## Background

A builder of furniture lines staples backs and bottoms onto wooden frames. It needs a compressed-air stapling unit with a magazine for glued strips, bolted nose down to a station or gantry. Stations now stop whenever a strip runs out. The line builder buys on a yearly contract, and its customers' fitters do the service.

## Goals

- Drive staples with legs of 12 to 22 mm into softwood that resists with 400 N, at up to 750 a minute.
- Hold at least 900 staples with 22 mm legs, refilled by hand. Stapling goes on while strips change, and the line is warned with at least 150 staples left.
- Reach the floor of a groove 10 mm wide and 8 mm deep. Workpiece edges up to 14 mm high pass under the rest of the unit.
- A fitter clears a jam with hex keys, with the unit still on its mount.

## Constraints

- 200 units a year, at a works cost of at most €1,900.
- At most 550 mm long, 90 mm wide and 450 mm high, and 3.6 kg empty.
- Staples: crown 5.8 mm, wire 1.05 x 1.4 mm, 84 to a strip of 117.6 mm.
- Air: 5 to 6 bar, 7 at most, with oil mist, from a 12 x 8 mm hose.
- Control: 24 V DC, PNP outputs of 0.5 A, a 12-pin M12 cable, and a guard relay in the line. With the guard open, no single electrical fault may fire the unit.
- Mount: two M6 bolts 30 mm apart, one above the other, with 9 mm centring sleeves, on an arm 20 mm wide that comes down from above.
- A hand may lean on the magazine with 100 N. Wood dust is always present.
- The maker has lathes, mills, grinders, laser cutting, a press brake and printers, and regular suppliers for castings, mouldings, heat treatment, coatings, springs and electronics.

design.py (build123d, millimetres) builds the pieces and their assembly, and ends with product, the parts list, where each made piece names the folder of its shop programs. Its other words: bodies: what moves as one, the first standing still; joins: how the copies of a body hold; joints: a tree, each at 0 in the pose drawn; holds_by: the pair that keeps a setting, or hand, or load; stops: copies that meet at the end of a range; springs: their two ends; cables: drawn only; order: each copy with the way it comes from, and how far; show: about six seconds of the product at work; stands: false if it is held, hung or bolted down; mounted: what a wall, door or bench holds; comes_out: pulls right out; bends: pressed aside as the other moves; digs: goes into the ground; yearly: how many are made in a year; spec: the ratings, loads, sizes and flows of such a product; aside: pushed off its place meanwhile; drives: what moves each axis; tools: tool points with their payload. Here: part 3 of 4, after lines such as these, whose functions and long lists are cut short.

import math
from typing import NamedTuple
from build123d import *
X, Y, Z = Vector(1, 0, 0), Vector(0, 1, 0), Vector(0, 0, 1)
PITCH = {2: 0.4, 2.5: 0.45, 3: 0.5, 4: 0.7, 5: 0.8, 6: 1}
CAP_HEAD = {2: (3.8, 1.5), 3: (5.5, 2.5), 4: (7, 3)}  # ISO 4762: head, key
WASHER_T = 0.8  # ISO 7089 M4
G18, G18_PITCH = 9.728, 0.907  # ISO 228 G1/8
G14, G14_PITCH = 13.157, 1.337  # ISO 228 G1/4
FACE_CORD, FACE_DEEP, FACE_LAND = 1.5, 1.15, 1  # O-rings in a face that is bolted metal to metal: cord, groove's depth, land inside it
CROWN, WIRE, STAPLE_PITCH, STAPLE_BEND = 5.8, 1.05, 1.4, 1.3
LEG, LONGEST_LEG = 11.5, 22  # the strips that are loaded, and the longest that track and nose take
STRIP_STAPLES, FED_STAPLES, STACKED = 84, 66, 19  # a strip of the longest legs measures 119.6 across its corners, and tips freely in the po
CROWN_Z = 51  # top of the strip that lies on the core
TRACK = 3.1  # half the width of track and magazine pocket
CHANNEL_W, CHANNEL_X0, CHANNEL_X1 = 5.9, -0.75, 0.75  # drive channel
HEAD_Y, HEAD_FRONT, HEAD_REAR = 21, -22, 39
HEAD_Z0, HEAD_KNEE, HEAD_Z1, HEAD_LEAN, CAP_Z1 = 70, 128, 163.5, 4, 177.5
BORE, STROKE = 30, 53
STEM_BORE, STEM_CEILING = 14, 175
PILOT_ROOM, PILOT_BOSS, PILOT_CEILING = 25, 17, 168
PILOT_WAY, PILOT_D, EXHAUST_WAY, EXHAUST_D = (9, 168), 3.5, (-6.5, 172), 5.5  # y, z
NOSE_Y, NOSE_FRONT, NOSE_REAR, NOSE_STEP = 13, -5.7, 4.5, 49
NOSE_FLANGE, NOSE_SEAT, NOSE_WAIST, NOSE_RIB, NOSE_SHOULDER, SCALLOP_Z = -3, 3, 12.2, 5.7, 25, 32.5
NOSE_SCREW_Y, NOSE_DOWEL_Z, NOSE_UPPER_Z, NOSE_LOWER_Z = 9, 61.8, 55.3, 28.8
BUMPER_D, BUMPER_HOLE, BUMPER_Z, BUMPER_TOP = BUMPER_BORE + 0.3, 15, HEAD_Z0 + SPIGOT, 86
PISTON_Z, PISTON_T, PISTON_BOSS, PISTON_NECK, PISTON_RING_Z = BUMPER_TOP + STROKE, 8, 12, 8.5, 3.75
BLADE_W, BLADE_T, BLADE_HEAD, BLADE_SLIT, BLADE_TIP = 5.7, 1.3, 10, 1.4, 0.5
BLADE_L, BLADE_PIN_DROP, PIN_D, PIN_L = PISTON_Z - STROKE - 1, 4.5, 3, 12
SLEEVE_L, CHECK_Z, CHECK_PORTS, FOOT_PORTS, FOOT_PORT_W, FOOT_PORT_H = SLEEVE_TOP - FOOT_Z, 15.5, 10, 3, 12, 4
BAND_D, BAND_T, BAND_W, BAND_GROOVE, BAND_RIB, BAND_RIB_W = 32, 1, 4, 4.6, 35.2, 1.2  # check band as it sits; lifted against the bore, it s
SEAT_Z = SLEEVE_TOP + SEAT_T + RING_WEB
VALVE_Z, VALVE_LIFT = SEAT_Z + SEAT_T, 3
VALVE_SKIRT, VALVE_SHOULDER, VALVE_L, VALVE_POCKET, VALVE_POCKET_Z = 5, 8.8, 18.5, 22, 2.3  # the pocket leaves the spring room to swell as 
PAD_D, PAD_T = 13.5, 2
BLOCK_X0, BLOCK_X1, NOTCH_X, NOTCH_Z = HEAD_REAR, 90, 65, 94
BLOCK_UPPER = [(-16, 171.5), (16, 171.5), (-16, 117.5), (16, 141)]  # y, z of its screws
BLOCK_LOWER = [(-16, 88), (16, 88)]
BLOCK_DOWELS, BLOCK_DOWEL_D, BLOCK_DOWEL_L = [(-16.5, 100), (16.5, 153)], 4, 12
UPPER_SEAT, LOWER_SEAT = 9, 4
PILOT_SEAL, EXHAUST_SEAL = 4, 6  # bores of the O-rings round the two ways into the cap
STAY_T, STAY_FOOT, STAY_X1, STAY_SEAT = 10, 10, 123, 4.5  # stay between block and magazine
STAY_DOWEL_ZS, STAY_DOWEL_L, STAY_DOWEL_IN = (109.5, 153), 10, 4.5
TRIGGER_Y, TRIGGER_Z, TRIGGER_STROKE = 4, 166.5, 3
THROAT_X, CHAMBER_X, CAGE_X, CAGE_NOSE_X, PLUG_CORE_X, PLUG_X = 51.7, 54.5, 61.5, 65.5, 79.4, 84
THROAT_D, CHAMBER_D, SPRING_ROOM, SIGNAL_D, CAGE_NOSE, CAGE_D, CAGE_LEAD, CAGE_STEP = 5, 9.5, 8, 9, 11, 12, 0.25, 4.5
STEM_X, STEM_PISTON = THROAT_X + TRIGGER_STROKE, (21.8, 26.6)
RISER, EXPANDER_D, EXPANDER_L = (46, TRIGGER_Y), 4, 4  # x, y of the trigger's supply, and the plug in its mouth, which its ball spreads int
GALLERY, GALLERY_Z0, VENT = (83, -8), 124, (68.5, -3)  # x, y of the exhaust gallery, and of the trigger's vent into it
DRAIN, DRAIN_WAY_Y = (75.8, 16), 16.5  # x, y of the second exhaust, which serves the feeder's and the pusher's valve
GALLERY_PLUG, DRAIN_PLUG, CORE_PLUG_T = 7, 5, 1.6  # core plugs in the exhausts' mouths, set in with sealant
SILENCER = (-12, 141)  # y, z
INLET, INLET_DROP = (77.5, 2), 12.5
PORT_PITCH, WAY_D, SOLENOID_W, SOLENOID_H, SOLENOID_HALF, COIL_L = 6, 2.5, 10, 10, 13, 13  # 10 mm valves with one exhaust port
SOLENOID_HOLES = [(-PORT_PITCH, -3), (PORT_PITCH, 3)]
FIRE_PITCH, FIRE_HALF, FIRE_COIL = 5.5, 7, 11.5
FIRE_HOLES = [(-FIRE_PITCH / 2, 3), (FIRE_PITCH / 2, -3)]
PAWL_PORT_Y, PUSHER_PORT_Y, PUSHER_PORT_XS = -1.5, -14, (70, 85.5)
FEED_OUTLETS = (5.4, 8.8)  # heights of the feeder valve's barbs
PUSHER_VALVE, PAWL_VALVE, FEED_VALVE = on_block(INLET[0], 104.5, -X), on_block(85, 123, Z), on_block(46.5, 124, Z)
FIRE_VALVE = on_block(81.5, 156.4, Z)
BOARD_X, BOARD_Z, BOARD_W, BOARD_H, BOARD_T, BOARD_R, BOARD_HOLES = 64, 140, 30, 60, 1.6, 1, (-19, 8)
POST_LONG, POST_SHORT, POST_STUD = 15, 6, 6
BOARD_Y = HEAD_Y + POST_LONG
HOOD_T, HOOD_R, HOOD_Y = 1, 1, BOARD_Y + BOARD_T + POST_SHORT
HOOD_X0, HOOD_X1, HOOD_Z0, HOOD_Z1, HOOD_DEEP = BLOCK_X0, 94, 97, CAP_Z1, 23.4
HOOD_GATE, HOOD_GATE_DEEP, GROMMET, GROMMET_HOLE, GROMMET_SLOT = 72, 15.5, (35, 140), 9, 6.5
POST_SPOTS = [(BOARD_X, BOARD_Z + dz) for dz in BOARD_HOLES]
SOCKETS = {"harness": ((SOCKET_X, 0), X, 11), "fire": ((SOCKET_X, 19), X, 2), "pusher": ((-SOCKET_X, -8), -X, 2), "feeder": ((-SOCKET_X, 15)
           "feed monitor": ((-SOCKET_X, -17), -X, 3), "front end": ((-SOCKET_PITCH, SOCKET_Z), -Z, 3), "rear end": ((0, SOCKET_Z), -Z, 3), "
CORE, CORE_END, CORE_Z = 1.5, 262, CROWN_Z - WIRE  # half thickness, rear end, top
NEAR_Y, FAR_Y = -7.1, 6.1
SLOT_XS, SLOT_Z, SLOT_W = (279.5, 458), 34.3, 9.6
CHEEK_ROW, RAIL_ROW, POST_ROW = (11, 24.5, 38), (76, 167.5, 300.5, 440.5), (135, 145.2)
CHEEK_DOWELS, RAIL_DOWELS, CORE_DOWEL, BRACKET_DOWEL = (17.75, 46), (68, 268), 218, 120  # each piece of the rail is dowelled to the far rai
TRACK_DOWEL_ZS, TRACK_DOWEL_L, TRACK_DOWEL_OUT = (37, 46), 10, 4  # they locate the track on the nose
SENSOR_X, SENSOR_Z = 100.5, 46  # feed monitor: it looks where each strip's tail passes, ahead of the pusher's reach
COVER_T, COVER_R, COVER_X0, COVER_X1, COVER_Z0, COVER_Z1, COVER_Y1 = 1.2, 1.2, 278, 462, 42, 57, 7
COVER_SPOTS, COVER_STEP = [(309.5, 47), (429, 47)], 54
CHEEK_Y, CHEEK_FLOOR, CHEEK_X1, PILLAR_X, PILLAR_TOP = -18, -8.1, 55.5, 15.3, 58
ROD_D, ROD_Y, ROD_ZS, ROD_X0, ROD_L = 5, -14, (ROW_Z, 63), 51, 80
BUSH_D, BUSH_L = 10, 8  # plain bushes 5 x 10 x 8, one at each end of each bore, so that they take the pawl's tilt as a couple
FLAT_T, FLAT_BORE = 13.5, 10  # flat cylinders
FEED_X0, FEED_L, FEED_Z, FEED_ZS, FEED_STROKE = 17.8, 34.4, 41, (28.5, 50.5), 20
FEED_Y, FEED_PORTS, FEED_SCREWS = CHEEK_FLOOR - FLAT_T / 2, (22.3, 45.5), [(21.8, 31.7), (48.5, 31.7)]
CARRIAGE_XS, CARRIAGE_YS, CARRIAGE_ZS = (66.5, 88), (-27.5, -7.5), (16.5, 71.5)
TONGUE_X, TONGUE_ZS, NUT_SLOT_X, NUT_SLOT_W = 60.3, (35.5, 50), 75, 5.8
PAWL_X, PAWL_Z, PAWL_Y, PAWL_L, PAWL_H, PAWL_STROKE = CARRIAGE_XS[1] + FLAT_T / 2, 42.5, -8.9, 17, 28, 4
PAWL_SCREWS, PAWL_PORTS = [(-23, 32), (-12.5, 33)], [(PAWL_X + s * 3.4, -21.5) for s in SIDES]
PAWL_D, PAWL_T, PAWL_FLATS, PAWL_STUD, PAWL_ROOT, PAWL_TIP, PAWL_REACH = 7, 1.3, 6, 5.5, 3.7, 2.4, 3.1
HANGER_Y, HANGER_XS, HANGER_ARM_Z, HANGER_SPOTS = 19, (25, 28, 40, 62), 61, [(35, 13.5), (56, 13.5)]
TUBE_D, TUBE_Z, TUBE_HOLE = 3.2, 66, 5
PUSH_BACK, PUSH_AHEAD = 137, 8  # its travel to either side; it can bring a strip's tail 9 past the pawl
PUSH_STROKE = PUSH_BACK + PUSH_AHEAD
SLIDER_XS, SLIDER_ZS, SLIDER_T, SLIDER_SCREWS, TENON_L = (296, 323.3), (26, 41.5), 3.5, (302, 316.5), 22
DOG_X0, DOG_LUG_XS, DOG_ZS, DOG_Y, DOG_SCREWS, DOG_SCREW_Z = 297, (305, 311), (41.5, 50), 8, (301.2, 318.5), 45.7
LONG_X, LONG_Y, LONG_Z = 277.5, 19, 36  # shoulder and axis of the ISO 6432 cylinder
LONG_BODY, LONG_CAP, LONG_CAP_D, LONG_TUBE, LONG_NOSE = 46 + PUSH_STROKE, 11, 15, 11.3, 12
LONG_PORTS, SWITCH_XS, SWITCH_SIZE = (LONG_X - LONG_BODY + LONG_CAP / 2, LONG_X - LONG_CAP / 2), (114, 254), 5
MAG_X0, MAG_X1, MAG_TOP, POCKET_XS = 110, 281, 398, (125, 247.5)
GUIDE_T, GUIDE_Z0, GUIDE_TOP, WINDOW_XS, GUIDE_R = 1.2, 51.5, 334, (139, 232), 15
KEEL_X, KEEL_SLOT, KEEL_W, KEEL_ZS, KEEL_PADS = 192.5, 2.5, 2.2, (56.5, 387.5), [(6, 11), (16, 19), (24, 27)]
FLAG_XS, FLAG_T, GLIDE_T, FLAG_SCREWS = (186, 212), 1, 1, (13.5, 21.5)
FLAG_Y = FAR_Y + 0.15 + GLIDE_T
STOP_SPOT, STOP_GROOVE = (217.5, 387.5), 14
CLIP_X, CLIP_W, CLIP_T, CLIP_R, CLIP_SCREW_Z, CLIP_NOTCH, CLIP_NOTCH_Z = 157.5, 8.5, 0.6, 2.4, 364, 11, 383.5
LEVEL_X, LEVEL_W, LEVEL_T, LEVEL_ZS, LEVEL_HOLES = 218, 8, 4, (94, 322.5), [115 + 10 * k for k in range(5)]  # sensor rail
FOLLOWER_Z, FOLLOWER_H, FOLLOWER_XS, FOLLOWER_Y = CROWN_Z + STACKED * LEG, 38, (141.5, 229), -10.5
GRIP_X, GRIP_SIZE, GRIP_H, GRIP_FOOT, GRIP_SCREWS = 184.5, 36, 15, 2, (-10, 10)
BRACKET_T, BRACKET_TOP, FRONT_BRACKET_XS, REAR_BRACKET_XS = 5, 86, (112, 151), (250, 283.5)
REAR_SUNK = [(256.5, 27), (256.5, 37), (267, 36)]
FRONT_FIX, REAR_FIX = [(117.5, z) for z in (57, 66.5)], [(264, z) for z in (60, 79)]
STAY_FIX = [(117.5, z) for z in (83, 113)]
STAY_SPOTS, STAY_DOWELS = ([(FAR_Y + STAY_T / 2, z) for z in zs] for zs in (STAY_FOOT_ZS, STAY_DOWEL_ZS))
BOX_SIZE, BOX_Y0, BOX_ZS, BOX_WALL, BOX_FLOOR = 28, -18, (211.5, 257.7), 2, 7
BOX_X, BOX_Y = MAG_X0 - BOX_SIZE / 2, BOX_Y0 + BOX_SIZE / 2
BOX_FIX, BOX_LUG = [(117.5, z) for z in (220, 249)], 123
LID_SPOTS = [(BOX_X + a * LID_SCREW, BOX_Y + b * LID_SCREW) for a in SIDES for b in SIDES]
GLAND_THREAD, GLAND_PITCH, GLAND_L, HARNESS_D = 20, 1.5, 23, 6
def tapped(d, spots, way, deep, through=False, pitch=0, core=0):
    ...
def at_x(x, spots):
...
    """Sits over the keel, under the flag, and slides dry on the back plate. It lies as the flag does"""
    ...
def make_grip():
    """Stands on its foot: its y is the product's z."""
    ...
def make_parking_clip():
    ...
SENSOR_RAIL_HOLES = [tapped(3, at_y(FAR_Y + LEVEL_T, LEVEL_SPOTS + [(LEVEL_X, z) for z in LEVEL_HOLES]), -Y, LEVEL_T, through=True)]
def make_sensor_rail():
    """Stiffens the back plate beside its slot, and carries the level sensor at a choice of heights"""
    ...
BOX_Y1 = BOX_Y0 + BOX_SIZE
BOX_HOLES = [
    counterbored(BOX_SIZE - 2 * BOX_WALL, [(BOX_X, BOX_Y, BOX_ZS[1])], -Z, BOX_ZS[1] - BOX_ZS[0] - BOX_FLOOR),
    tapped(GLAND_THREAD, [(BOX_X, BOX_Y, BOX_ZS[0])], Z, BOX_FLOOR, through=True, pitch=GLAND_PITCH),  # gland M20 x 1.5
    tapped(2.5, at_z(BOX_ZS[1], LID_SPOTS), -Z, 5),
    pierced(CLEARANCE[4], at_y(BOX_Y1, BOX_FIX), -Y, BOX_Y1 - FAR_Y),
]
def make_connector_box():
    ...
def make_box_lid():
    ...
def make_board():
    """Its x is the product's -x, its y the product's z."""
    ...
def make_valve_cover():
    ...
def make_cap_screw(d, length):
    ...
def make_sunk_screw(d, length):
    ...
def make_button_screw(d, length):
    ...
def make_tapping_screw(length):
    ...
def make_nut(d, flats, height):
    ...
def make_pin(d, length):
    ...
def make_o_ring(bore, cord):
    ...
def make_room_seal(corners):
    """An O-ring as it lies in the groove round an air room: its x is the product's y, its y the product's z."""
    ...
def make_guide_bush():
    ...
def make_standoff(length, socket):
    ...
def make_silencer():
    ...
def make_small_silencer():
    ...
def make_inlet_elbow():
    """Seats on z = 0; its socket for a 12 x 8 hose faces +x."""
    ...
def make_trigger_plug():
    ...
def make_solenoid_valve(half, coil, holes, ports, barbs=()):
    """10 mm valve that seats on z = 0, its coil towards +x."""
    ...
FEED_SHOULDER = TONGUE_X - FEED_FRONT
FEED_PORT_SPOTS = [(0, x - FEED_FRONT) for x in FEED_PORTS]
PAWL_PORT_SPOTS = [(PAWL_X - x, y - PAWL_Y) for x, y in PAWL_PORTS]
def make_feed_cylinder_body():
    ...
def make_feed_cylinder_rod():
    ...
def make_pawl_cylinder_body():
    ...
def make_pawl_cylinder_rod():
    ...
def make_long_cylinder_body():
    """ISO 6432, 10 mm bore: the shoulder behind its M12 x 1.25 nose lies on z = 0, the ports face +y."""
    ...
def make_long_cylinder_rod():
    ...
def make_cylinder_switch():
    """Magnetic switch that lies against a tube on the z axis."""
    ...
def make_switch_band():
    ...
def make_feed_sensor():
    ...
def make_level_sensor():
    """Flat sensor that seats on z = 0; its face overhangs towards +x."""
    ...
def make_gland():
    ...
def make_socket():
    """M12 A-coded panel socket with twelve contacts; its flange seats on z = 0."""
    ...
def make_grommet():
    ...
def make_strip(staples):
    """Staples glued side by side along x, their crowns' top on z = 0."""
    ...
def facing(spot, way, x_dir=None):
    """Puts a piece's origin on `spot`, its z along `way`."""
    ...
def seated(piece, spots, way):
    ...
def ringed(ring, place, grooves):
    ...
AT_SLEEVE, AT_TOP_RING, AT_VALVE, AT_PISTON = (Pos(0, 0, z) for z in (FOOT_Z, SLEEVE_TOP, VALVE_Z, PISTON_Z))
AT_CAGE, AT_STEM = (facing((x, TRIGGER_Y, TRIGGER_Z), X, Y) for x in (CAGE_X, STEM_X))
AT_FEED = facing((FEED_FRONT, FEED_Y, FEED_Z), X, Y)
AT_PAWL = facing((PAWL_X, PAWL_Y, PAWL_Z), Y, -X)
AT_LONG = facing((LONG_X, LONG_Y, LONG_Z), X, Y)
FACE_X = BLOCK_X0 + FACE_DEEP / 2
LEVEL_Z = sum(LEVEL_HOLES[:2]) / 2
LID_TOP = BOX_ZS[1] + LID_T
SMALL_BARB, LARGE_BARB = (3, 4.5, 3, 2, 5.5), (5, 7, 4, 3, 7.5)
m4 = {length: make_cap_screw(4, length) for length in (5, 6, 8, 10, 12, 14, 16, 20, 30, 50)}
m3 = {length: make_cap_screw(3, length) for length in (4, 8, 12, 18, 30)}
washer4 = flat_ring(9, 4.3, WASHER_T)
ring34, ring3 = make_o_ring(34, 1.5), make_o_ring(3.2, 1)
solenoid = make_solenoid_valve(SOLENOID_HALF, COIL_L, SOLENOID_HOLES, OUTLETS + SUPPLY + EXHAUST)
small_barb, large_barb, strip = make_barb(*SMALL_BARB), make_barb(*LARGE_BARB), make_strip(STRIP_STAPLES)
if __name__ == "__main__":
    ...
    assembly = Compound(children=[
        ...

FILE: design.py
        *seated(m4[12], upper_nose_pair(NOSE_FRONT + NOSE_SEAT), -X),  # Upper nose screw
        *seated(m3[12], nose_pair(NOSE_FLANGE, NOSE_LOWER_Z), -X),  # Lower nose screw
        Pos(0, 0, SEAL_Z) * make_blade_seal(),  # Blade seal-1
        Pos(0, 0, BUMPER_Z) * make_bumper(),  # Bumper-1
        AT_SLEEVE * make_sleeve(),  # Sleeve-1
        AT_SLEEVE * Pos(0, 0, CHECK_Z - BAND_W / 2) * flat_ring(BAND_D + 2 * BAND_T, BAND_D, BAND_W),  # Check band-1
        *ringed(ring34, AT_SLEEVE, SLEEVE.grooves[2:]),  # Sleeve O-ring
        AT_PISTON * make_piston(),  # Piston-1
        *ringed(make_o_ring(25, 2.5), AT_PISTON, PISTON.grooves),  # Piston O-ring
        facing((-BLADE_T / 2, 0, STROKE), X, Y) * make_blade(),  # Blade-1
        facing((-PIN_L / 2, 0, PISTON_Z - BLADE_PIN_DROP), X) * make_pin(PIN_D, PIN_L),  # Blade pin-1
        AT_TOP_RING * make_top_ring(),  # Top ring-1
        *ringed(ring34, AT_TOP_RING, TOP_RING.grooves),  # Top ring O-ring
        Pos(0, 0, SEAT_Z) * make_seat_ring(),  # Seat ring-1
        AT_TOP_RING * make_piston_stop(),  # Piston stop-1
        AT_VALVE * make_main_valve(),  # Main valve-1
        *ringed(make_o_ring(27, 1.5), AT_VALVE, MAIN_VALVE.grooves[:1]),  # Valve O-ring
        *ringed(make_o_ring(11, 1.5), AT_VALVE, MAIN_VALVE.grooves[1:]),  # Exhaust O-ring
        Pos(0, 0, VALVE_Z + VALVE_POCKET_Z) * make_valve_spring(),  # Valve spring-1
        Pos(0, 0, STEM_CEILING - PAD_T) * make_exhaust_pad(),  # Exhaust pad-1
        Location() * make_valve_block(),  # Valve block-1
        *seated(make_pin(BLOCK_DOWEL_D, BLOCK_DOWEL_L), at_x(HEAD_REAR - BLOCK_DOWEL_L / 2, BLOCK_DOWELS), X),  # Block dowel
        facing((FACE_X, 0, 0), X, Y) * make_room_seal(TANK),  # Reservoir O-ring-1
        facing((FACE_X, 0, 0), X, Y) * make_room_seal(BLOCK_RETURN),  # Return O-ring-1
        facing((FACE_X, *PILOT_WAY), X) * make_o_ring(PILOT_SEAL, FACE_CORD),  # Pilot way O-ring-1
        facing((FACE_X, *EXHAUST_WAY), X) * make_o_ring(EXHAUST_SEAL, FACE_CORD),  # Exhaust way O-ring-1
        *seated(m4[50], at_x(BLOCK_X1 - UPPER_SEAT, BLOCK_UPPER), X),  # Long block screw
        *seated(m4[30], at_x(NOTCH_X - LOWER_SEAT, BLOCK_LOWER), X),  # Short block screw
        AT_CAGE * make_trigger_cage(),  # Trigger cage-1
        *ringed(make_o_ring(9, 1), AT_CAGE, TRIGGER_CAGE.grooves[:1]),  # Cage nose O-ring
        *ringed(make_o_ring(10, 1), AT_CAGE, TRIGGER_CAGE.grooves[2:]),  # Cage O-ring
        AT_STEM * make_trigger_stem(),  # Trigger stem-1
        *ringed(ring3, AT_STEM, TRIGGER_STEM.grooves[:2]),  # Stem O-ring
        *ringed(make_o_ring(7, 1), AT_STEM, TRIGGER_STEM.grooves[3:]),  # Signal O-ring
        AT_CAGE * Pos(0, 0, CAGE_STEP) * make_trigger_spring(),  # Trigger spring-1
        facing((BLOCK_X1, TRIGGER_Y, TRIGGER_Z), X) * make_trigger_plug(),  # Trigger plug-1
        *seated(flat_ring(GALLERY_PLUG - 0.05, 0, CORE_PLUG_T), at_z(CAP_Z1, [GALLERY, VENT]), -Z),  # Gallery plug
        facing((BLOCK_X0, *DRAIN_WAY), X) * flat_ring(DRAIN_PLUG - 0.05, 0, CORE_PLUG_T),  # Drain plug-1

        facing((*RISER, CAP_Z1), -Z) * flat_ring(EXPANDER_D, 0, EXPANDER_L),  # Expander plug-1
        facing((*DRAIN, NOTCH_Z), -Z, X) * make_small_silencer(),  # Small silencer-1
        facing((BLOCK_X1, *SILENCER), X, Z) * make_silencer(),  # Silencer-1
        facing((*INLET, NOTCH_Z), -Z, Y) * make_inlet_elbow(),  # Inlet elbow-1
        *[seat.location * solenoid for seat in (PUSHER_VALVE, PAWL_VALVE)],  # Sub-base valve
        FEED_VALVE.location * make_solenoid_valve(SOLENOID_HALF, COIL_L, SOLENOID_HOLES, SUPPLY + EXHAUST, FEED_OUTLETS),  # Feeder valve-1
        FIRE_VALVE.location * make_solenoid_valve(FIRE_HALF, FIRE_COIL, FIRE_HOLES, FIRE_PORTS),  # Fire valve-1
        *seated(make_cap_screw(2, 14), valve_screws(SOLENOID_H), Y),  # Valve screw
        *seated(small_barb, PAWL_OUTLETS, X),  # Pawl outlet barb
        *[facing(spot, -Z, Y) * large_barb for spot in PUSHER_OUTLETS],  # Pusher outlet barb
        *seated(make_standoff(POST_LONG, 6), at_y(HEAD_Y, POST_SPOTS), Y),  # Board standoff
        facing((BOARD_X, BOARD_Y, BOARD_Z), Y, -X) * make_board(),  # Board-1
        *seated(make_standoff(POST_SHORT, 4.5), at_y(BOARD_Y + BOARD_T, POST_SPOTS), Y),  # Cover standoff
        Location() * make_valve_cover(),  # Valve cover-1
        facing((HOOD_X1, *GROMMET), X) * make_grommet(),  # Grommet-1
        *seated(make_button_screw(3, 5), at_y(HOOD_Y + HOOD_T, POST_SPOTS), Y),  # Valve cover screw
        Location() * make_far_rail(),  # Far rail-1
        side(CORE).location * make_core(),  # Core-1
        Location() * make_slotted_rail(),  # Slotted rail-1
        *seated(make_pin(PIN_D, 12), row(FAR_Y, [*CHEEK_DOWELS, RAIL_DOWELS[0]]) + row(NEAR_Y + 12.2, [CORE_DOWEL]), -Y),  # Rail dowel
        *seated(make_pin(PIN_D, 18), row(BRACKET_Y, RAIL_DOWELS[1:]), -Y),  # Rear bracket dowel
        *seated(make_pin(PIN_D, 8), row(BRACKET_Y - 1, [BRACKET_DOWEL]), -Y),  # Front bracket dowel
        *seated(make_pin(PIN_D, TRACK_DOWEL_L), at_x(NOSE_REAR - TRACK_DOWEL_OUT, TRACK_DOWELS), X),  # Track dowel
        *seated(m3[12], row(FAR_Y, RAIL_ROW), Y),  # Rail screw
        Location() * make_feeder_cheek(),  # Feeder cheek-1
        Location() * make_hanger(),  # Hanger-1
        *seated(m3[30], row(HANGER_Y, CHEEK_ROW[:2]), Y),  # Long cheek screw
        *seated(make_cap_screw(3, 16), row(FAR_Y, CHEEK_ROW[2:]), Y),  # Short cheek screw
        *seated(m4[16], at_z(HANGER_SEAT_Z, HANGER_SPOTS), -Z),  # Hanger screw
        facing((FEED_PORTS[1], FAR_Y, TUBE_Z), Y) * flat_ring(TUBE_HOLE + 0.2, TUBE_D + 0.4, HANGER_Y - FAR_Y),  # Tube bush-1
        facing((SENSOR_X, TRACK + 0.1, SENSOR_Z), Y) * make_feed_sensor(),  # Feed sensor-1
        facing((SENSOR_X, FAR_Y, SENSOR_Z), Y) * make_nut(5, 7, 2.5),  # Sensor nut-1
        Location() * make_front_bracket(),  # Front bracket-1
        Location() * make_rear_bracket(),  # Rear bracket-1
        *seated(make_sunk_screw(4, 12), at_y(BRACKET_Y, REAR_SUNK), Y),  # Bracket screw
        Location() * make_stay(),  # Stay-1
        *seated(make_pin(PIN_D, STAY_DOWEL_L), at_x(BLOCK_X1 - STAY_DOWEL_IN, STAY_DOWELS), X),  # Stay dowel
        *seated(m4[16], at_x(BLOCK_X1 + STAY_FOOT, STAY_SPOTS), X),  # Stay foot screw
        *seated(m4[14], at_y(FAR_Y + STAY_T - STAY_SEAT, STAY_FIX), Y),  # Stay screw
        Location() * make_rail_cover(),  # Rail cover-1
        *seated(m4[5], at_y(NEAR_Y - COVER_T, COVER_SPOTS), -Y),  # Rail cover screw
        *seated(make_pin(ROD_D, ROD_L), at_x(ROD_X0, ROD_SPOTS), X),  # Guide rod
        Location() * make_rod_post(),  # Rod post-1
        *seated(m4[30], row(CHEEK_Y, POST_ROW), -Y),  # Post screw
        AT_FEED * make_feed_cylinder_body(),  # Feeder cylinder-1
        AT_FEED * make_feed_cylinder_rod(),  # Feeder cylinder rod-1
        facing((TONGUE_X, FEED_Y, FEED_Z), -X, Z) * make_nut(4, 7, 2),  # Feeder rod nut-1
        *seated(m3[18], at_y(CHEEK_FLOOR - FLAT_T, FEED_SCREWS), -Y),  # Feeder cylinder screw
        *seated(small_barb, [(x, FEED_Y, FEED_ZS[1]) for x in FEED_PORTS], Z),  # Feeder barb
        Location() * make_carriage(),  # Carriage-1
        *seated(make_guide_bush(), at_x(CARRIAGE_XS[0], ROD_SPOTS) + at_x(CARRIAGE_XS[1] - BUSH_L, ROD_SPOTS), X),  # Guide bush
        AT_PAWL * make_pawl_cylinder_body(),  # Pawl cylinder-1
        AT_PAWL * Pos(0, 0, PAWL_STROKE) * make_pawl_cylinder_rod(),  # Pawl cylinder rod-1
        AT_PAWL * Pos(0, 0, PAWL_STROKE) * make_pawl(),  # Pawl-1
        facing((PAWL_X + FLAT_T / 2, *PAWL_SCREWS[0]), X) * m3[30],  # Long pawl screw-1
        facing((PAWL_X + FLAT_T / 2, *PAWL_SCREWS[1]), X) * m3[18],  # Short pawl screw-1
        facing((NUT_SLOT_X, *PAWL_SCREWS[0]), -X, Y) * make_nut(3, 5.5, 2.4),  # Pawl nut-1
        *seated(small_barb, at_z(PAWL_Z + PAWL_H / 2, PAWL_PORTS), Z),  # Pawl barb
        Location() * make_pusher(),  # Pusher-1
        Location() * make_slider(),  # Slider-1
        *seated(washer4, at_y(SLIDER_Y, SLIDER_SPOTS), -Y),  # Slider washer
        *seated(m4[14], at_y(SLIDER_Y - WASHER_T, SLIDER_SPOTS), -Y),  # Slider screw
        Location() * make_dog(),  # Dog-1
        *seated(m4[10], at_y(DOG_Y, DOG_SPOTS), Y),  # Dog screw
        AT_LONG * make_long_cylinder_body(),  # Pusher cylinder-1
        AT_LONG * Pos(0, 0, PUSH_AHEAD) * make_long_cylinder_rod(),  # Pusher cylinder rod-1
        facing((REAR_BRACKET_XS[1], LONG_Y, LONG_Z), X, Z) * make_nut(LONG_NOSE, 19, 6),  # Cylinder nut-1
        facing((DOG_LUG_XS[0], LONG_Y, LONG_Z), -X) * make_nut(4, 7, 2),  # Rod nut-1
        *seated(large_barb, [(x, LONG_Y, LONG_Z + LONG_CAP_D / 2) for x in LONG_PORTS], Z),  # Pusher barb
        *[facing((x, LONG_Y, LONG_Z), X, Y) * make_cylinder_switch() for x in SWITCH_XS],  # Cylinder switch
        *[facing((x, LONG_Y, LONG_Z), X, Y) * make_switch_band() for x in SWITCH_XS],  # Switch band
        Location() * make_back_plate(),  # Back plate-1
        Location() * make_front_spacer(),  # Front spacer-1
        Location() * make_rear_spacer(),  # Rear spacer-1
        *seated(make_button_screw(4, 8), at_y(FAR_Y, sum(SPACER_SPOTS, [])), Y),  # Spacer screw
        *seated(washer4, at_y(BRACKET_Y, FRONT_FIX + REAR_FIX), Y),  # Magazine washer
        *seated(m4[14], at_y(BRACKET_Y + WASHER_T, FRONT_FIX + REAR_FIX), Y),  # Magazine screw
        side(-TRACK).location * make_front_guide(),  # Front guide-1
        side(-TRACK).location * make_rear_guide(),  # Rear guide-1
        *seated(m4[8], at_y(-TRACK - GUIDE_T, sum(GUIDE_SPOTS, [])), -Y),  # Guide screw
        *seated(m4[6], at_y(TRACK, [STOP_SPOT]), -Y),  # Stop screw
        *seated(make_nut(4, 7, 2), at_y(FAR_Y, [STOP_SPOT]), Y),  # Stop nut
        Location() * make_parking_clip(),  # Parking clip-1
        facing((CLIP_X, FAR_Y + CLIP_T, CLIP_SCREW_Z), Y) * flat_ring(7, 3.2, 0.5),  # Clip washer-1
        facing((CLIP_X, FAR_Y + CLIP_T + 0.5, CLIP_SCREW_Z), Y) * m3[4],  # Clip screw-1
        Location() * make_sensor_rail(),  # Sensor rail-1
        *seated(make_sunk_screw(3, 6), at_y(TRACK, LEVEL_SPOTS), -Y),  # Sensor rail screw
        facing((LEVEL_X, FAR_Y + LEVEL_T, LEVEL_Z), Y, -X) * make_level_sensor(),  # Level sensor-1
        *seated(m3[8], [(LEVEL_X, FAR_Y + LEVEL_T + 4.7, z) for z in LEVEL_HOLES[:2]], Y),  # Level sensor screw
        Location() * make_follower(),  # Follower-1
        facing((GRIP_X, FOLLOWER_Y, GRIP_Z), -Y, X) * make_grip(),  # Grip-1
        *seated(make_tapping_screw(13), at_y(FOLLOWER_BACK - GRIP_SEAT, GRIP_SPOTS), Y),  # Grip screw
        facing((0, FLAG_Y, FOLLOWER_Z), -Y, X) * make_glide_pad(),  # Glide pad-1
        facing((0, FLAG_Y + FLAG_T, FOLLOWER_Z), -Y, X) * make_flag(),  # Flag-1
        *seated(make_cap_screw(2, 10), at_y(FLAG_Y + FLAG_T, FLAG_SPOTS), Y),  # Flag screw
        Location() * make_connector_box(),  # Connector box-1
        *seated(m4[12], at_y(BOX_Y1, BOX_FIX), Y),  # Box screw
        Pos(BOX_X, BOX_Y, BOX_ZS[1]) * make_box_lid(),  # Box lid-1
        *seated(make_sunk_screw(2.5, 6), at_z(LID_TOP, LID_SPOTS), Z),  # Lid screw
        Pos(BOX_X, BOX_Y, LID_TOP) * make_socket(),  # Socket-1
        Pos(BOX_X, BOX_Y, BOX_ZS[1] - 3) * make_nut(16, 19, 3),  # Socket nut-1
        facing((BOX_X, BOX_Y, BOX_ZS[0]), -Z, X) * make_gland(),  # Gland-1
        *[Pos(POCKET_XS[0] + 0.35, 0, CROWN_Z + LEG * (k + 1)) * strip for k in range(STACKED)],  # Staple strip
        Pos(CHANNEL_X1 - 0.05, 0, CROWN_Z) * make_strip(FED_STAPLES),  # Fed strip-1
        Pos(CHANNEL_X1 - 0.05 - STAPLE_PITCH, 0, CROWN_Z) * make_strip(1),  # Staple-1
    ])


# ================================================================ product
ALUMINIUM, BLACK, SLATE, GREY, PLUM = "aluminium 6061-T6", "#2b2b30 anodised", "#46464c anodised", "#55545c anodised", "#6b3f42 anodised"


def female_threads(table):
    return [{"male": False, "d": h.d, "pitch": h.pitch, "from": list(spot), "to": list(Vector(spot) + h.way * h.deep)} for h in table if h.kind == "tap" for spot in h.spots]


def thread(male, d, pitch, z0, z1):
    return {"male": male, "d": d, "pitch": pitch, "from": [0, 0, z0], "to": [0, 0, z1]}


def made(name, material, finish, holes=(), **more):
    return {name: {"folder": name.lower().replace(" ", "_"), "material": material, "finish": finish, **({"threads": female_threads(holes)} if female_threads(holes) else {}), **more}}


def standard(size, *names, finish="blackened steel"):
    return {name: {"bought": size, "finish": finish} for name in names}


def unit(name, sold_as, material, finish, grams, **more):
    return {name: {"bought": sold_as, "material": material, "finish": finish, "grams": grams, **more}}


def port_threads(d, y, spots, deep):
    return female_threads([tapped(d, [(x, y, z) for x, z in spots], -Y, deep)])


def copies(name, count, first=1):
    return [f"{name}-{k}" for k in range(first, first + count)]


def put(names, way, travel, **more):
    return {"put": [names] if isinstance(names, str) else names, "from": list(way), "travel": travel, **more}


def first(name):
    return {"put": [name]}


def stretched_on(names):
    return {"put": names, "in_place": "opened"}


def group(name, *steps):
    return {"group": name, "steps": list(steps)}


def lead(d, corners, finish="black plastic", moving=0, radius=0):
    """A tube or wire through `corners`, bent round each; its last `moving` points ride on the carriage."""
    corners, radius = [Vector(c) for c in corners], radius or 3.15 * d
    ways = [(b - a).normalized() for a, b in zip(corners, corners[1:])]
    stations = [(corners[0], ways[0])]
    for corner, before, after in zip(corners[1:], ways, ways[1:]):
        reach = radius * math.tan(math.radians(before.get_angle(after)) / 2)
        stations += [(corner - before * reach, before), (corner + after * reach, after)]
    stations.append((corners[-1], ways[-1]))
    stations = [s for s, following in zip(stations, stations[1:]) if (following[0] - s[0]).length > 1] + stations[-1:]
    return {"d": d, "finish": finish, "through": [["carriage" if k >= len(stations) - moving else "frame", list(p), list(way)] for k, (p, way) in enumerate(stations)]}


def plugged(socket, reach):
    """The last two points of a lead that ends in a socket of the board."""
    (x, z), mouth, _ = SOCKETS[socket]
    spot = Vector(BOARD_X + x, BOARD_Y + BOARD_T + 2, BOARD_Z + z)
    return [spot + mouth * reach, spot + mouth * 2]


def air(inlet, outlet, valve, opened, shut, bore):
    return {"of": "air", "bar": 6, "in": list(inlet), "out": list(outlet), "open": {valve: opened}, "shut": {valve: shut}, "bore": bore}


AIR_IN, AIR_OUT = (INLET[0], INLET[1] + 18, NOTCH_Z - INLET_DROP), (BLOCK_X1 + 2, *SILENCER)
OVER_PISTON, IN_PILOT_ROOM = (0, 0, SEAT_Z), (0, PILOT_ROOM / 2 - 1.2, PILOT_CEILING - 1.5)
FEEDER_CYLINDER = "flat air cylinder 10 x 20, double-acting, 47 N at 6 bar"
PAWL_CYLINDER = "flat air cylinder 10 x 4, double-acting, 47 N at 6 bar"
PUSHER_CYLINDER = f"round air cylinder 10 x {PUSH_STROKE}, magnetic piston, 47 N at 6 bar"
FEED_TIP_Z, PAWL_TIP_Z = FEED_ZS[1] + SMALL_BARB[4], PAWL_Z + PAWL_H / 2 + SMALL_BARB[3]
LONG_TIP_Z, OUTLET_TIP_Z = LONG_Z + LONG_CAP_D / 2 + LARGE_BARB[4], NOTCH_Z - LARGE_BARB[4]
FEED_VALVE_X, FEED_VALVE_TIP = FEED_VALVE.origin.X, FEED_VALVE.origin.Z - SOLENOID_HALF - 5
COIL_Y, SWITCH_Y = HEAD_Y + SOLENOID_H, LONG_Y + (LONG_TUBE + SWITCH_SIZE) / 2
FOLLOWER_RANGE = [CROWN_Z - FOLLOWER_Z, STOP_SPOT[1] - CAP_HEAD[4][0] / 2 + STOP_GROOVE - FOLLOWER_TOP]
FOLLOWER = ["Follower-1", "Grip-1", *copies("Grip screw", 2), "Glide pad-1", "Flag-1", *copies("Flag screw", 2)]
PUSHER = ["Pusher-1", "Slider-1", *copies("Slider washer", 2), *copies("Slider screw", 2), "Dog-1", *copies("Dog screw", 2), "Pusher cylinder rod-1", "Rod nut-1"]
RAIL_PINS = [*copies("Rail dowel", 4), "Front bracket dowel-1", "Rear bracket dowel-1"]
PARKED = {copy: [0, 0, FOLLOWER_RANGE[1]] for copy in FOLLOWER}
TRACK_CLEAR = {copy: [PUSH_BACK, 0, 0] for copy in PUSHER} | {copy: [0, -PAWL_STROKE, 0] for copy in ("Pawl cylinder rod-1", "Pawl-1")}
DRIVER_FORCE = round(0.6 * math.pi * BORE ** 2 / 4)

product = {
    "name": "Pneumatic stapling unit with high magazine",
    "yearly": 200,
    "pieces": {
        **made("Head body", ALUMINIUM, "#1c6cc0 anodised", BODY_HOLES),
        **made("Cap", ALUMINIUM, GREY, CAP_HOLES),
        **made("Valve block", ALUMINIUM, GREY, BLOCK_HOLES),
        **made("Base plate", "alloy steel 42CrMo4", "blackened steel", BASE_HOLES),
        **made("Front nose plate", "case-hardening steel 16MnCr5", "blackened steel"),
        **made("Rear nose plate", "case-hardening steel 16MnCr5", "blackened steel"),
        **made("Sleeve", ALUMINIUM, "aluminium"),
        **made("Top ring", ALUMINIUM, "aluminium"),
        **made("Seat ring", "rubber NBR", "black rubber"),
        **made("Piston stop", "rubber NBR", "black rubber"),
        **made("Exhaust pad", "rubber NBR", "black rubber"),
        **made("Main valve", "acetal (POM)", "white plastic"),
        **made("Valve spring", "spring steel", "steel"),
        **made("Piston", "aluminium 7075-T6", "aluminium"),
        **made("Blade", "tool steel O1", "ground steel"),
        **made("Blade seal", "stainless spring steel 301", "stainless steel"),
        **made("Bumper", "TPU", "black rubber"),
        **made("Trigger cage", "brass C360", "brass"),
        **made("Trigger stem", "stainless steel 303", "stainless steel"),
        **made("Trigger spring", "spring steel", "steel"),
        **made("Board", "FR4", "green plastic"),
        **made("Valve cover", "aluminium 5052-H32", GREY),
        **made("Slotted rail", ALUMINIUM, PLUM, SLOTTED_RAIL_HOLES),
        **made("Far rail", ALUMINIUM, "#8c8a88 anodised", FAR_RAIL_HOLES),
        **made("Core", "wear steel 450 HB", "blackened steel"),
        **made("Rail cover", "stainless steel 304", "stainless steel"),
        **made("Hanger", ALUMINIUM, BLACK, HANGER_HOLES),
        **made("Front bracket", ALUMINIUM, BLACK, FRONT_BRACKET_HOLES),
        **made("Rear bracket", ALUMINIUM, BLACK, REAR_BRACKET_HOLES),
        **made("Stay", ALUMINIUM, BLACK),
        **made("Feeder cheek", ALUMINIUM, SLATE, CHEEK_HOLES),
        **made("Carriage", ALUMINIUM, BLACK, CARRIAGE_HOLES),
        **made("Rod post", ALUMINIUM, SLATE),
        **made("Pawl", "alloy steel 42CrMo4", "blackened steel", threads=[thread(True, 3, PITCH[3], -PAWL_STUD, PAWL.grooves[0][1])]),
        **made("Pusher", "alloy steel 42CrMo4", "steel", PUSHER_HOLES),
        **made("Slider", "brass C360", "brass"),
        **made("Dog", ALUMINIUM, BLACK, DOG_HOLES),
        **made("Back plate", ALUMINIUM, GREY, BACK_PLATE_HOLES),
        **made("Front spacer", ALUMINIUM, GREY, FRONT_SPACER_HOLES),
        **made("Rear spacer", ALUMINIUM, GREY, REAR_SPACER_HOLES),
        **made("Front guide", "stainless steel 304", "stainless steel"),
        **made("Rear guide", "stainless steel 304", "stainless steel"),
        **made("Follower", ALUMINIUM, GREY, FOLLOWER_HOLES),
        **made("Flag", "steel DC01", "zinc steel"),
        **made("Glide pad", "acetal (POM)", "white plastic"),
        **made("Grip", "resin", "black plastic"),
        **made("Parking clip", "spring steel", "blackened steel", flexible=True),
        **made("Sensor rail", ALUMINIUM, BLACK, SENSOR_RAIL_HOLES),
        **made("Connector box", ALUMINIUM, GREY, BOX_HOLES),
        **made("Box lid", ALUMINIUM, "aluminium"),
        **standard("ISO4762 M4x5", "Rail cover screw"),
        **standard("ISO4762 M4x6", "Stop screw"),
        **standard("ISO4762 M4x8", "Guide screw"),
        **standard("ISO4762 M4x10", "Dog screw"),
        **standard("ISO4762 M4x12", "Base screw", "Upper nose screw", "Box screw"),
        **standard("ISO4762 M4x14", "Slider screw", "Magazine screw", "Stay screw"),
        **standard("ISO4762 M4x16", "Hanger screw", "Stay foot screw"),
        **standard("ISO4762 M4x20", "Cap screw"),
        **standard("ISO4762 M4x30", "Short block screw", "Post screw"),
        **standard("ISO4762 M4x50", "Long block screw"),
        **standard("ISO4762 M3x4", "Clip screw"),
        **standard("ISO4762 M3x8", "Level sensor screw"),
        **standard("ISO4762 M3x12", "Rail screw"),
        **standard("ISO4762 M3x12", "Lower nose screw", finish="steel"),
        **standard("ISO4762 M3x16", "Short cheek screw"),
        **standard("ISO4762 M3x30", "Long cheek screw"),
        **standard("ISO4762 M3x18", "Feeder cylinder screw", "Short pawl screw", finish="stainless steel"),
        **standard("ISO4762 M3x30", "Long pawl screw", finish="stainless steel"),
        **standard("ISO4762 M2x10", "Flag screw"),
        **standard("ISO4762 M2x14", "Valve screw"),
        **standard("ISO10642 M4x12", "Bracket screw", finish="zinc steel"),
        **standard("ISO10642 M3x6", "Sensor rail screw", finish="zinc steel"),
        **standard("ISO10642 M2.5x6", "Lid screw", finish="stainless steel"),
        **standard("ISO7380 M4x8", "Spacer screw"),
        **standard("ISO7380 M3x5", "Valve cover screw"),
        **standard("TAPPING 2.9x13", "Grip screw"),
        **standard("ISO4032 M3", "Pawl nut", finish="stainless steel"),
        **standard("ISO4035 M4", "Rod nut", "Feeder rod nut", "Stop nut", finish="zinc steel"),
        **standard("ISO7089 M4", "Slider washer", "Magazine washer"),
        **standard("ISO7089 M3", "Clip washer"),
        **standard("ISO2338 3x14", "Nose dowel", finish="ground steel"),
        **standard("ISO2338 3x12", "Rail dowel", "Blade pin", finish="ground steel"),
        **standard("ISO2338 3x8", "Front bracket dowel", finish="ground steel"),
        **standard("ISO2338 3x10", "Track dowel", "Stay dowel", finish="ground steel"),
        **standard("ISO2338 3x18", "Rear bracket dowel", finish="ground steel"),
        **standard("ISO2338 4x12", "Block dowel", finish="ground steel"),
        **standard("ORING 35x1.5", "Cap O-ring", finish="black rubber"),
        **standard("ORING 34x1.5", "Sleeve O-ring", "Top ring O-ring", finish="black rubber"),
        **standard("ORING 27x1.5", "Valve O-ring", finish="black rubber"),
        **standard("ORING 25x2.5", "Piston O-ring", finish="black rubber"),
        **standard("ORING 11x1.5", "Exhaust O-ring", finish="black rubber"),
        **standard("ORING 10x1", "Cage O-ring", finish="black rubber"),
        **standard("ORING 9x1", "Cage nose O-ring", finish="black rubber"),
        **standard("ORING 7x1", "Signal O-ring", finish="black rubber"),
        **standard("ORING 6x1.5", "Exhaust way O-ring", finish="black rubber"),
        **standard("ORING 4x1.5", "Pilot way O-ring", finish="black rubber"),
        **standard("ORING 3.2x1", "Stem O-ring", finish="black rubber"),
        **unit("Reservoir O-ring", "O-ring 44 x 1.5, NBR 70, laid in its groove", "rubber NBR", "black rubber", 0.3),
        **unit("Return O-ring", "O-ring 31 x 1.5, NBR 70, laid in its groove", "rubber NBR", "black rubber", 0.2),
        **unit("Check band", "flat rubber band NBR, 30 bore x 4 x 1", "rubber NBR", "black rubber", 0.5),
        **unit("Trigger plug", "flanged screw plug M14 x 1.5, short, with bonded seal", "aluminium", "aluminium", 4, threads=[thread(True, 14, 1.5, 0, PLUG_X - BLOCK_X1)]),
        **unit("Gallery plug", "core plug 7 mm", "aluminium", "aluminium", 0.2),
        **unit("Drain plug", "core plug 5 mm", "aluminium", "aluminium", 0.1),
        **unit("Expander plug", "ball expander sealing plug 4 x 4, 100 bar", "steel", "zinc steel", 0.3),
        **unit("Silencer", "sintered bronze silencer R1/8, taper thread", "bronze", "#c8955c paint", 9, threads=[thread(True, G18, G18_PITCH, 0, -6)]),
        **unit("Small silencer", "flat sintered bronze silencer M6", "bronze", "#c8955c paint", 2, threads=[thread(True, 6, PITCH[6], 0, -4)]),
        **unit("Inlet elbow", "push-in elbow G1/4 with sealing ring, 12 x 8 hose, swivelling, 10 bar", "brass", "nickel", 24, threads=[thread(True, G14, G14_PITCH, 0, -7)]),
        **unit("Sub-base valve", "pneumatic solenoid valve 4/2, 10 mm, supply, two outlets and one exhaust in its base, with gasket, 24 V DC 1 W", "aluminium", "black plastic", 16),
        **unit("Feeder valve", "pneumatic solenoid valve 4/2, 10 mm, barbed outlets, supply and exhaust in its base, with gasket, 24 V DC 1 W", "aluminium", "black plastic", 16),
        **unit("Fire valve", "fast pneumatic solenoid valve 3/2, 10 mm, closed at rest, three ports in its base, with gasket, 24 V DC 1 W", "aluminium", "black plastic", 10),
        **{name: {"bought": "barbed fitting M3 with sealing washer for 3.2 x 2 tube", "material": "brass", "finish": "nickel", "grams": 0.5, "threads": [thread(True, 3, PITCH[3], 0, -SMALL_BARB[2])]}
           for name in ("Pawl outlet barb", "Feeder barb", "Pawl barb")},
        **{name: {"bought": "barbed fitting M5 with restrictor and sealing washer for 3.2 x 2 tube", "material": "brass", "finish": "nickel", "grams": 1.6, "threads": [thread(True, 5, PITCH[5], 0, -LARGE_BARB[2])]}
           for name in ("Pusher outlet barb", "Pusher barb")},
        **unit("Board standoff", "threaded spacer M3 x 15 with stud", "brass", "brass", 3.34,
               threads=[thread(True, 3, PITCH[3], 0, -POST_STUD), thread(False, 3, PITCH[3], POST_LONG, POST_LONG - 6)]),
        **unit("Cover standoff", "threaded spacer M3 x 6 with stud", "brass", "brass", 1.41,
               threads=[thread(True, 3, PITCH[3], 0, -POST_STUD), thread(False, 3, PITCH[3], POST_SHORT, POST_SHORT - 4.5)]),
        **unit("Grommet", "rubber grommet for a 9 mm hole, 6 mm cable, 1 mm panel", "rubber", "black rubber", 0.3, flexible=True),
        **unit("Tube bush", "rubber cable bush 5 x 3.6 x 13", "rubber", "black rubber", 0.2),

        **unit("Feed sensor", "inductive sensor M5 x 0.5, 0.8 mm range, PNP, 24 V DC 10 mA", "stainless steel", "stainless steel", 4, threads=[thread(True, 5, 0.5, 0, 20)]),
        **unit("Sensor nut", "sensor lock nut M5 x 0.5", "brass", "nickel", 0.5, threads=[thread(False, 5, 0.5, 0, 2.5)]),
        **unit("Level sensor", "flat inductive sensor, 4 mm range, PNP, 24 V DC 10 mA", "pbt", "black plastic", 4),
        **unit("Cylinder switch", "magnetic cylinder switch, PNP, 24 V DC 10 mA", "pa6", "black plastic", 2),
        **unit("Switch band", "band clip for a cylinder switch, 10 mm bore", "stainless steel", "stainless steel", 1, flexible=True),
        **unit("Guide rod", "hardened and ground shaft 5 h6 x 80", "bearing steel", "chrome", 12.3),
        **unit("Guide bush", "self-lubricating plain bush 5 x 10 x 8, steel shell with polymer liner", "steel", "ground steel", 2.6, inside="black plastic"),
        **unit("Feeder cylinder", FEEDER_CYLINDER, "aluminium", "aluminium", 22, threads=port_threads(3, FEED_ZS[1] - FEED_Z, FEED_PORT_SPOTS, 3.5)),
        **unit("Feeder cylinder rod", FEEDER_CYLINDER, "stainless steel", "chrome", 5, threads=[thread(True, 4, PITCH[4], FEED_SHOULDER - 4, FEED_SHOULDER + 8)]),
        **unit("Pawl cylinder", PAWL_CYLINDER, "aluminium", "aluminium", 14, threads=port_threads(3, PAWL_H / 2, PAWL_PORT_SPOTS, 3.5)),
        **unit("Pawl cylinder rod", PAWL_CYLINDER, "stainless steel", "chrome", 3, threads=[thread(False, 3, PITCH[3], 0, -6.5)]),
        **unit("Pusher cylinder", PUSHER_CYLINDER, "stainless steel 304 and aluminium", "aluminium", 52,
               threads=[thread(True, LONG_NOSE, 1.25, 0, 12), *port_threads(5, LONG_CAP_D / 2, [(0, x - LONG_X) for x in LONG_PORTS], 5)]),
        **unit("Pusher cylinder rod", PUSHER_CYLINDER, "stainless steel", "chrome", 21, threads=[thread(True, 4, PITCH[4], 16, 28)]),
        **unit("Cylinder nut", "cylinder nose nut M12 x 1.25", "steel", "zinc steel", 9, threads=[thread(False, LONG_NOSE, 1.25, 0, 6)]),
        **unit("Socket", "circular connector M12 A, 12 pins, panel, front mount, 30 V, 1.5 A", "brass, nickel plated", "nickel", 21.6, threads=[thread(True, 16, 1.5, 0, -15)]),
        **unit("Socket nut", "panel nut M16 x 1.5", "brass, nickel plated", "nickel", 2.8, threads=[thread(False, 16, 1.5, 0, 3)]),
        **unit("Gland", "plated cable gland M20 x 1.5, cable 5 to 9 mm, IP68", "brass", "nickel", 36, threads=[thread(True, GLAND_THREAD, GLAND_PITCH, 0, -6)]),
        **unit("Staple strip", "strip of 84 staples, crown 5.8", "steel", "zinc steel", 25, prop=True),
        **unit("Fed strip", "part-used strip of staples, crown 5.8", "steel", "zinc steel", 20, prop=True),
        **unit("Staple", "loose staple, crown 5.8", "steel", "zinc steel", 0.3, prop=True),
    },
    "bodies": {
        "frame": ["Head body-1"],
        "driver": ["Piston-1", "Piston O-ring-1", "Blade-1", "Blade pin-1"],
        "main valve": ["Main valve-1", "Valve O-ring-1", "Exhaust O-ring-1"],
        "trigger stem": ["Trigger stem-1", *copies("Stem O-ring", 2), "Signal O-ring-1"],
        "carriage": ["Carriage-1", *copies("Guide bush", 4), "Feeder cylinder rod-1", "Feeder rod nut-1", "Pawl cylinder-1", "Long pawl screw-1", "Short pawl screw-1", "Pawl nut-1", *copies("Pawl barb", 2)],
        "pawl": ["Pawl cylinder rod-1", "Pawl-1"],
        "pusher": PUSHER,
        "follower": FOLLOWER,
        "staple": ["Staple-1"],
    },
    # Every screw in metal, the pawl's stud and both rod ends go in with medium threadlocker
    "joins": [
        ["Blade pin-1", "Piston-1", "press"],
        ["Bumper-1", "Head body-1", "press"],
        *[[ring, "Top ring-1", "glue"] for ring in ("Seat ring-1", "Piston stop-1")],
        ["Exhaust pad-1", "Cap-1", "glue"],
        *[[plug, "Valve block-1", "glue"] for plug in [*copies("Gallery plug", 2), "Drain plug-1"]],
        *[[pin, "Valve block-1", "press"] for pin in ["Expander plug-1", *copies("Stay dowel", 2)]],
        ["Tube bush-1", "Hanger-1", "press"],
        *[[pin, "Head body-1", "press"] for pin in copies("Block dowel", 2)],
        *[[pin, "Base plate-1", "press"] for pin in copies("Nose dowel", 2)],
        *[[pin, "Feeder cheek-1", "press"] for pin in copies("Track dowel", 2)],
        *[[pin, "Far rail-1", "press"] for pin in RAIL_PINS],
        *[[bush, "Carriage-1", "press"] for bush in copies("Guide bush", 4)],
        # The rods are set in retaining compound, which cures with the carriage on them, so that they line up.
        *[[rod, "Feeder cheek-1", "glue"] for rod in copies("Guide rod", 2)],
        *[[f"Switch band-{k}", other, "clamp"] for k in (1, 2) for other in ("Pusher cylinder-1", f"Cylinder switch-{k}")],
        ["Fed strip-1", "Core-1", "rests"],  # the stack lies on the pusher in the same way
    ],
    "joints": [
        {"name": "trigger", "type": "slide", "on": "frame", "moves": "trigger stem", "at": [CAGE_X, TRIGGER_Y, TRIGGER_Z], "axis": list(-X), "range": [0, TRIGGER_STROKE], "holds_by": "load"},
        {"name": "main valve", "type": "slide", "on": "frame", "moves": "main valve", "at": [0, 0, VALVE_Z], "axis": list(Z), "range": [0, VALVE_LIFT], "holds_by": "load"},
        {"name": "driver", "type": "slide", "on": "frame", "moves": "driver", "at": [0, 0, PISTON_Z], "axis": list(-Z), "range": [0, STROKE]},
        {"name": "feeder", "type": "slide", "on": "frame", "moves": "carriage", "at": [CARRIAGE_XS[0], ROD_Y, sum(ROD_ZS) / 2], "axis": list(X), "range": [0, FEED_STROKE]},
        {"name": "pawl", "type": "slide", "on": "carriage", "moves": "pawl", "at": [PAWL_X, PAWL_Y, PAWL_Z], "axis": list(-Y), "range": [0, PAWL_STROKE]},
        {"name": "pusher", "type": "slide", "on": "frame", "moves": "pusher", "at": [sum(SLIDER_SCREWS) / 2, 0, SLOT_Z], "axis": list(X), "range": [-PUSH_AHEAD, PUSH_BACK]},
        # The follower lies on the stack and sinks as strips are used up; a hand lifts it, and the clip parks it at the top
        {"name": "follower", "type": "slide", "on": "frame", "moves": "follower", "at": [KEEL_X, 0, GRIP_Z], "axis": list(Z), "range": FOLLOWER_RANGE, "holds_by": "hand"},
        # The leading staple is glued to its strip until the blade shears it off and drives it
        {"name": "staple", "type": "slide", "on": "frame", "moves": "staple", "at": [0, 0, CROWN_Z], "axis": list(-Z), "range": [0, CROWN_Z + 0.1], "comes_out": True},
    ],
    "stops": [
        {"joint": "trigger", "at": 0, "between": ["Trigger stem-1", "Trigger plug-1"]},
        {"joint": "trigger", "at": TRIGGER_STROKE, "between": ["Trigger stem-1", "Valve block-1"]},
        {"joint": "main valve", "at": 0, "between": ["Main valve-1", "Seat ring-1"]},
        {"joint": "main valve", "at": VALVE_LIFT, "between": ["Main valve-1", "Exhaust pad-1"]},
        {"joint": "driver", "at": 0, "between": ["Piston-1", "Piston stop-1"]},
        {"joint": "driver", "at": STROKE, "between": ["Piston-1", "Bumper-1"]},
        # With the pusher withdrawn, the follower sinks 0.5 further, until its keel meets the end of the slot
        {"joint": "follower", "at": FOLLOWER_RANGE[0], "between": ["Follower-1", "Pusher-1"]},
        {"joint": "follower", "at": FOLLOWER_RANGE[1], "between": ["Follower-1", "Stop screw-1"]},
    ],
    "springs": [
        {"copy": "Valve spring-1", "from": ["main valve", [0, 0, VALVE_Z + VALVE_POCKET_Z]], "to": ["frame", [0, 0, PILOT_CEILING]]},
        {"copy": "Trigger spring-1", "from": ["frame", [CAGE_X + CAGE_STEP, TRIGGER_Y, TRIGGER_Z]], "to": ["trigger stem", [STEM_X + STEM_PISTON[0], TRIGGER_Y, TRIGGER_Z]]},
    ],
    "bends": [["Parking clip-1", "Follower-1"]],
    # Forces at 6 bar (rated) and 7 bar (peak). Feeder and pusher work by pulling their rods in; the pawl goes in with 47 N and out with 30.
    # Air stored in the return chamber has it back at the top 50 ms after the main valve opened, and then bleeds off through blade seal and base plate.
    "drives": [
        {"joint": "driver", "by": ["Sleeve-1", "Piston-1"], "rated": DRIVER_FORCE, "peak": round(DRIVER_FORCE * 7 / 6), "speed": 17000},
        {"joint": "feeder", "by": ["Feeder cylinder-1", "Feeder cylinder rod-1"], "rated": 40, "peak": 46, "speed": 100},
        {"joint": "pawl", "by": ["Pawl cylinder-1", "Pawl cylinder rod-1"], "rated": 47, "peak": 55, "speed": 100},
        {"joint": "pusher", "by": ["Pusher cylinder-1", "Pusher cylinder rod-1"], "rated": 40, "peak": 46, "speed": 400},
    ],
    "tools": [
        {"on": "Blade-1", "at": [0, 0, STROKE], "payload_kg": 0.001},  # one staple
        {"on": "Pusher-1", "at": [sum(POCKET_XS) / 2, 0, CROWN_Z], "payload_kg": 0.55},  # a full magazine
    ],
    # Supply: one rail, 24 V DC 0.25 A, from the line's controller through the M12 socket and the harness to the board, behind a 0.5 A fuse.
    # Air: 5 to 6 bar (7 at most), with oil mist, through the inlet elbow to the reservoir, which feeds the main valve and all four solenoid valves.
    # Every exhaust is led through the block to one of the two silencers; none opens under the valve cover.
    # Each valve's coil (42 mA) is switched in its live leg by a PNP output of the controller (0.5 A); the board gives it a lamp and a flyback diode.
    # Driver: fire valve, harness pin 3; its signal shifts the trigger stem, which vents the main valve's pilot room.
    # The fire coil's return has pin 11 to itself and reaches 0 V through the host's guard relay: it takes both to fire, and a chafed lead can't.
    # Feeder, pawl and pusher: one 4/2 valve each, harness pins 4, 5 and 6; two tubes each to the cylinder.
    # Sensors (PNP, 10 mA each): feed monitor, pusher's front end and rear end, and level, harness pins 7 to 10; a three-core lead each.
    # Reload: the pusher's front switch trips with the strip's tail 4.5 past the pawl, in the middle of a window of six staples.
    # The pawl steps in behind the strip, and the feeder's stroke carries it on for about ten shots.
    # Meanwhile, in 0.6 s, the pusher withdraws, the next strip drops and is pushed up; then the pawl lets go and the feeder returns.
    # The feed monitor sees a short gap at each reload, and a lasting one when no strip follows. The controller latches the level sensor's pulse.
    # Stop: the host's emergency stop opens the guard relay, cuts the 24 V rail and its outputs, and dumps the air.
    "cables": [
        lead(TUBE_D, [(FEED_PORTS[0], FEED_Y, FEED_TIP_Z), (FEED_PORTS[0], FEED_Y, TUBE_Z), (FEED_PORTS[0], HEAD_Y + FEED_OUTLETS[1], TUBE_Z),
                      (FEED_VALVE_X, HEAD_Y + FEED_OUTLETS[1], TUBE_Z), (FEED_VALVE_X, HEAD_Y + FEED_OUTLETS[1], FEED_VALVE_TIP)], radius=10),
        lead(TUBE_D, [(FEED_PORTS[1], FEED_Y, FEED_TIP_Z), (FEED_PORTS[1], FEED_Y, TUBE_Z), (FEED_PORTS[1], HEAD_Y + FEED_OUTLETS[0], TUBE_Z), (FEED_VALVE_X, HEAD_Y + FEED_OUTLETS[0], FEED_VALVE_TIP)], radius=10),
        lead(TUBE_D, [(PUSHER_PORT_XS[0], PUSHER_PORT_Y, OUTLET_TIP_Z), (67.4, PUSHER_PORT_Y, 75.5), (67.4, 12, 75.5), (67.4, 24, 58), (LONG_PORTS[1], LONG_Y, 62), (LONG_PORTS[1], LONG_Y, LONG_TIP_Z)]),
        lead(TUBE_D, [(PUSHER_PORT_XS[1], PUSHER_PORT_Y, OUTLET_TIP_Z), (PUSHER_PORT_XS[1] + 1, PUSHER_PORT_Y, 78), (LONG_PORTS[0], LONG_Y - 1, 64), (LONG_PORTS[0], LONG_Y, LONG_TIP_Z)]),
        lead(TUBE_D, [Vector(PAWL_OUTLETS[1]) + X * SMALL_BARB[4], Vector(PAWL_OUTLETS[1]) + X * 16, (107, -19, 104), (*PAWL_PORTS[1], 80), (*PAWL_PORTS[1], PAWL_TIP_Z)], moving=2),
        lead(TUBE_D, [Vector(PAWL_OUTLETS[0]) + X * SMALL_BARB[4], Vector(PAWL_OUTLETS[0]) + X * 17, (114, -12, 96), (*PAWL_PORTS[0], 76), (*PAWL_PORTS[0], PAWL_TIP_Z)], moving=2),
        lead(HARNESS_D, [(BOX_X, BOX_Y, LID_TOP - 19), (BOX_X, BOX_Y, 179), (127, *GROMMET), (88, *GROMMET), plugged("harness", 4)[0] + Y * -2], "grey plastic"),
        lead(1.2, [(FIRE_VALVE.origin.X, COIL_Y, 170), (FIRE_VALVE.origin.X + 2, BOARD_Y + 3.6, 170), (87, BOARD_Y + 3.6, 164), *plugged("fire", 9)]),
        lead(1.2, [(PAWL_VALVE.origin.X + 2, COIL_Y, 146), (PAWL_VALVE.origin.X + 2, BOARD_Y + 5, 146), *plugged("pawl", 11)]),
        lead(1.2, [(FEED_VALVE_X - 2, COIL_Y, 144), (FEED_VALVE_X - 2, BOARD_Y + 3.6, 144), *plugged("feeder", 7.5)]),
        lead(1.2, [(54, COIL_Y, PUSHER_VALVE.origin.Z), (54, BOARD_Y + 5, PUSHER_VALVE.origin.Z), (43, BOARD_Y + 5, 107), *plugged("pusher", 9)]),
        lead(2, [(SENSOR_X, TRACK + 24.1, SENSOR_Z), (SENSOR_X, 39, SENSOR_Z), (51, 41, 52), (51, 34, 85), (51, 34, 100), (43.2, 36, 110), *plugged("feed monitor", 9.2)]),
        lead(2, [(SWITCH_XS[0] - 10, SWITCH_Y + 0.8, LONG_Z), (92, SWITCH_Y + 0.8, LONG_Z), (58, 37, 55), (55.4, 34, 85), (55.4, 34, 99), *plugged("front end", 7)]),
        lead(2, [(SWITCH_XS[1] - 10, SWITCH_Y, LONG_Z), (SWITCH_XS[1] - 20, SWITCH_Y, LONG_Z), (150, 32, 40), (100, 33, 42), (64, 36, 60), (64, 34, 85), (64, 34, 99), *plugged("rear end", 7)]),
        lead(2, [(LEVEL_X - 8, FAR_Y + LEVEL_T + 2.4, LEVEL_Z - 9), (LEVEL_X - 8, FAR_Y + LEVEL_T + 2.4, 100), (190, 28, 63), (69, 31, 63), (69, 34, 88), (70, 34, 99), *plugged("level", 7)]),
    ],
    # Feeder's and pusher's rods are turned into carriage and dog by their flats, and tubes and leads go on before the valve cover
    "order": [
        first("Head body-1"),
        put(copies("Block dowel", 2), X, 15),
        put("Bumper-1", -Z, 25),
        group("sleeve", first("Sleeve-1"), stretched_on(["Check band-1", "Sleeve O-ring-1"])),
        put("@sleeve", Z, 90),
        group("driver", first("Piston-1"), put("Blade-1", -Z, 15), put("Blade pin-1", -X, 25), stretched_on(["Piston O-ring-1"])),
        put("@driver", Z, 120),
        # The nose goes on over the blade's tip, in plain view.
        group("nose", first("Base plate-1"), put("Blade seal-1", Z, 10), put(copies("Nose dowel", 2), -X, 30), put("Rear nose plate-1", -X, 25)),
        put("@nose", -Z, 25),
        put(copies("Base screw", 4), -Z, 25),
        {"put": ["Front nose plate-1"], "path": [[-2.5, 0, 0], [0, 0, -70]]},  # it comes off the same way, to clear a jam
        put(copies("Upper nose screw", 2), -X, 25),
        group("top ring", first("Top ring-1"), put("Seat ring-1", Z, 10), put("Piston stop-1", -Z, 10), stretched_on(["Top ring O-ring-1"])),
        put("@top ring", Z, 25),
        group("main valve", first("Main valve-1"), stretched_on(["Valve O-ring-1", "Exhaust O-ring-1"])),
        group("cap", first("Cap-1"), put("Exhaust pad-1", -Z, 30), stretched_on(["Cap O-ring-1"]), put("Valve spring-1", -Z, 25), put("@main valve", -Z, 25)),
        put("@cap", Z, 20),
        put(copies("Cap screw", 4), Z, 30),  # tightened when the valve block has squared the cap's rear face with the head's
        group("trigger cage", first("Trigger cage-1"), stretched_on(["Cage nose O-ring-1", "Cage O-ring-1"])),
        group("trigger stem", first("Trigger stem-1"), stretched_on([*copies("Stem O-ring", 2), "Signal O-ring-1"])),
        group("valve block", first("Valve block-1"), put([*copies("Gallery plug", 2), "Expander plug-1"], Z, 10), put("Drain plug-1", -X, 10), put(copies("Stay dowel", 2), X, 15),
              put("@trigger cage", X, 35), put("Trigger spring-1", X, 30), put("@trigger stem", X, 40), put("Trigger plug-1", X, 15),
              put(copies("Pawl outlet barb", 2), X, 10),
              put([*copies("Sub-base valve", 2), "Feeder valve-1", "Fire valve-1"], Y, 15), put(copies("Valve screw", 8), Y, 20), put(copies("Board standoff", 2), Y, 20),
              put(["Reservoir O-ring-1", "Return O-ring-1", "Pilot way O-ring-1", "Exhaust way O-ring-1"], -X, 10)),
        put("@valve block", X, 10),
        put([*copies("Long block screw", 4), *copies("Short block screw", 2)], X, 70),
        put([*copies("Pusher outlet barb", 2), "Small silencer-1"], -Z, 35),
        put("Inlet elbow-1", -Z, 35),
        group("feeder cylinder", {"put": ["Feeder cylinder-1", "Feeder cylinder rod-1"]}, put(copies("Feeder barb", 2), Z, 10), put("Feeder rod nut-1", X, 15)),
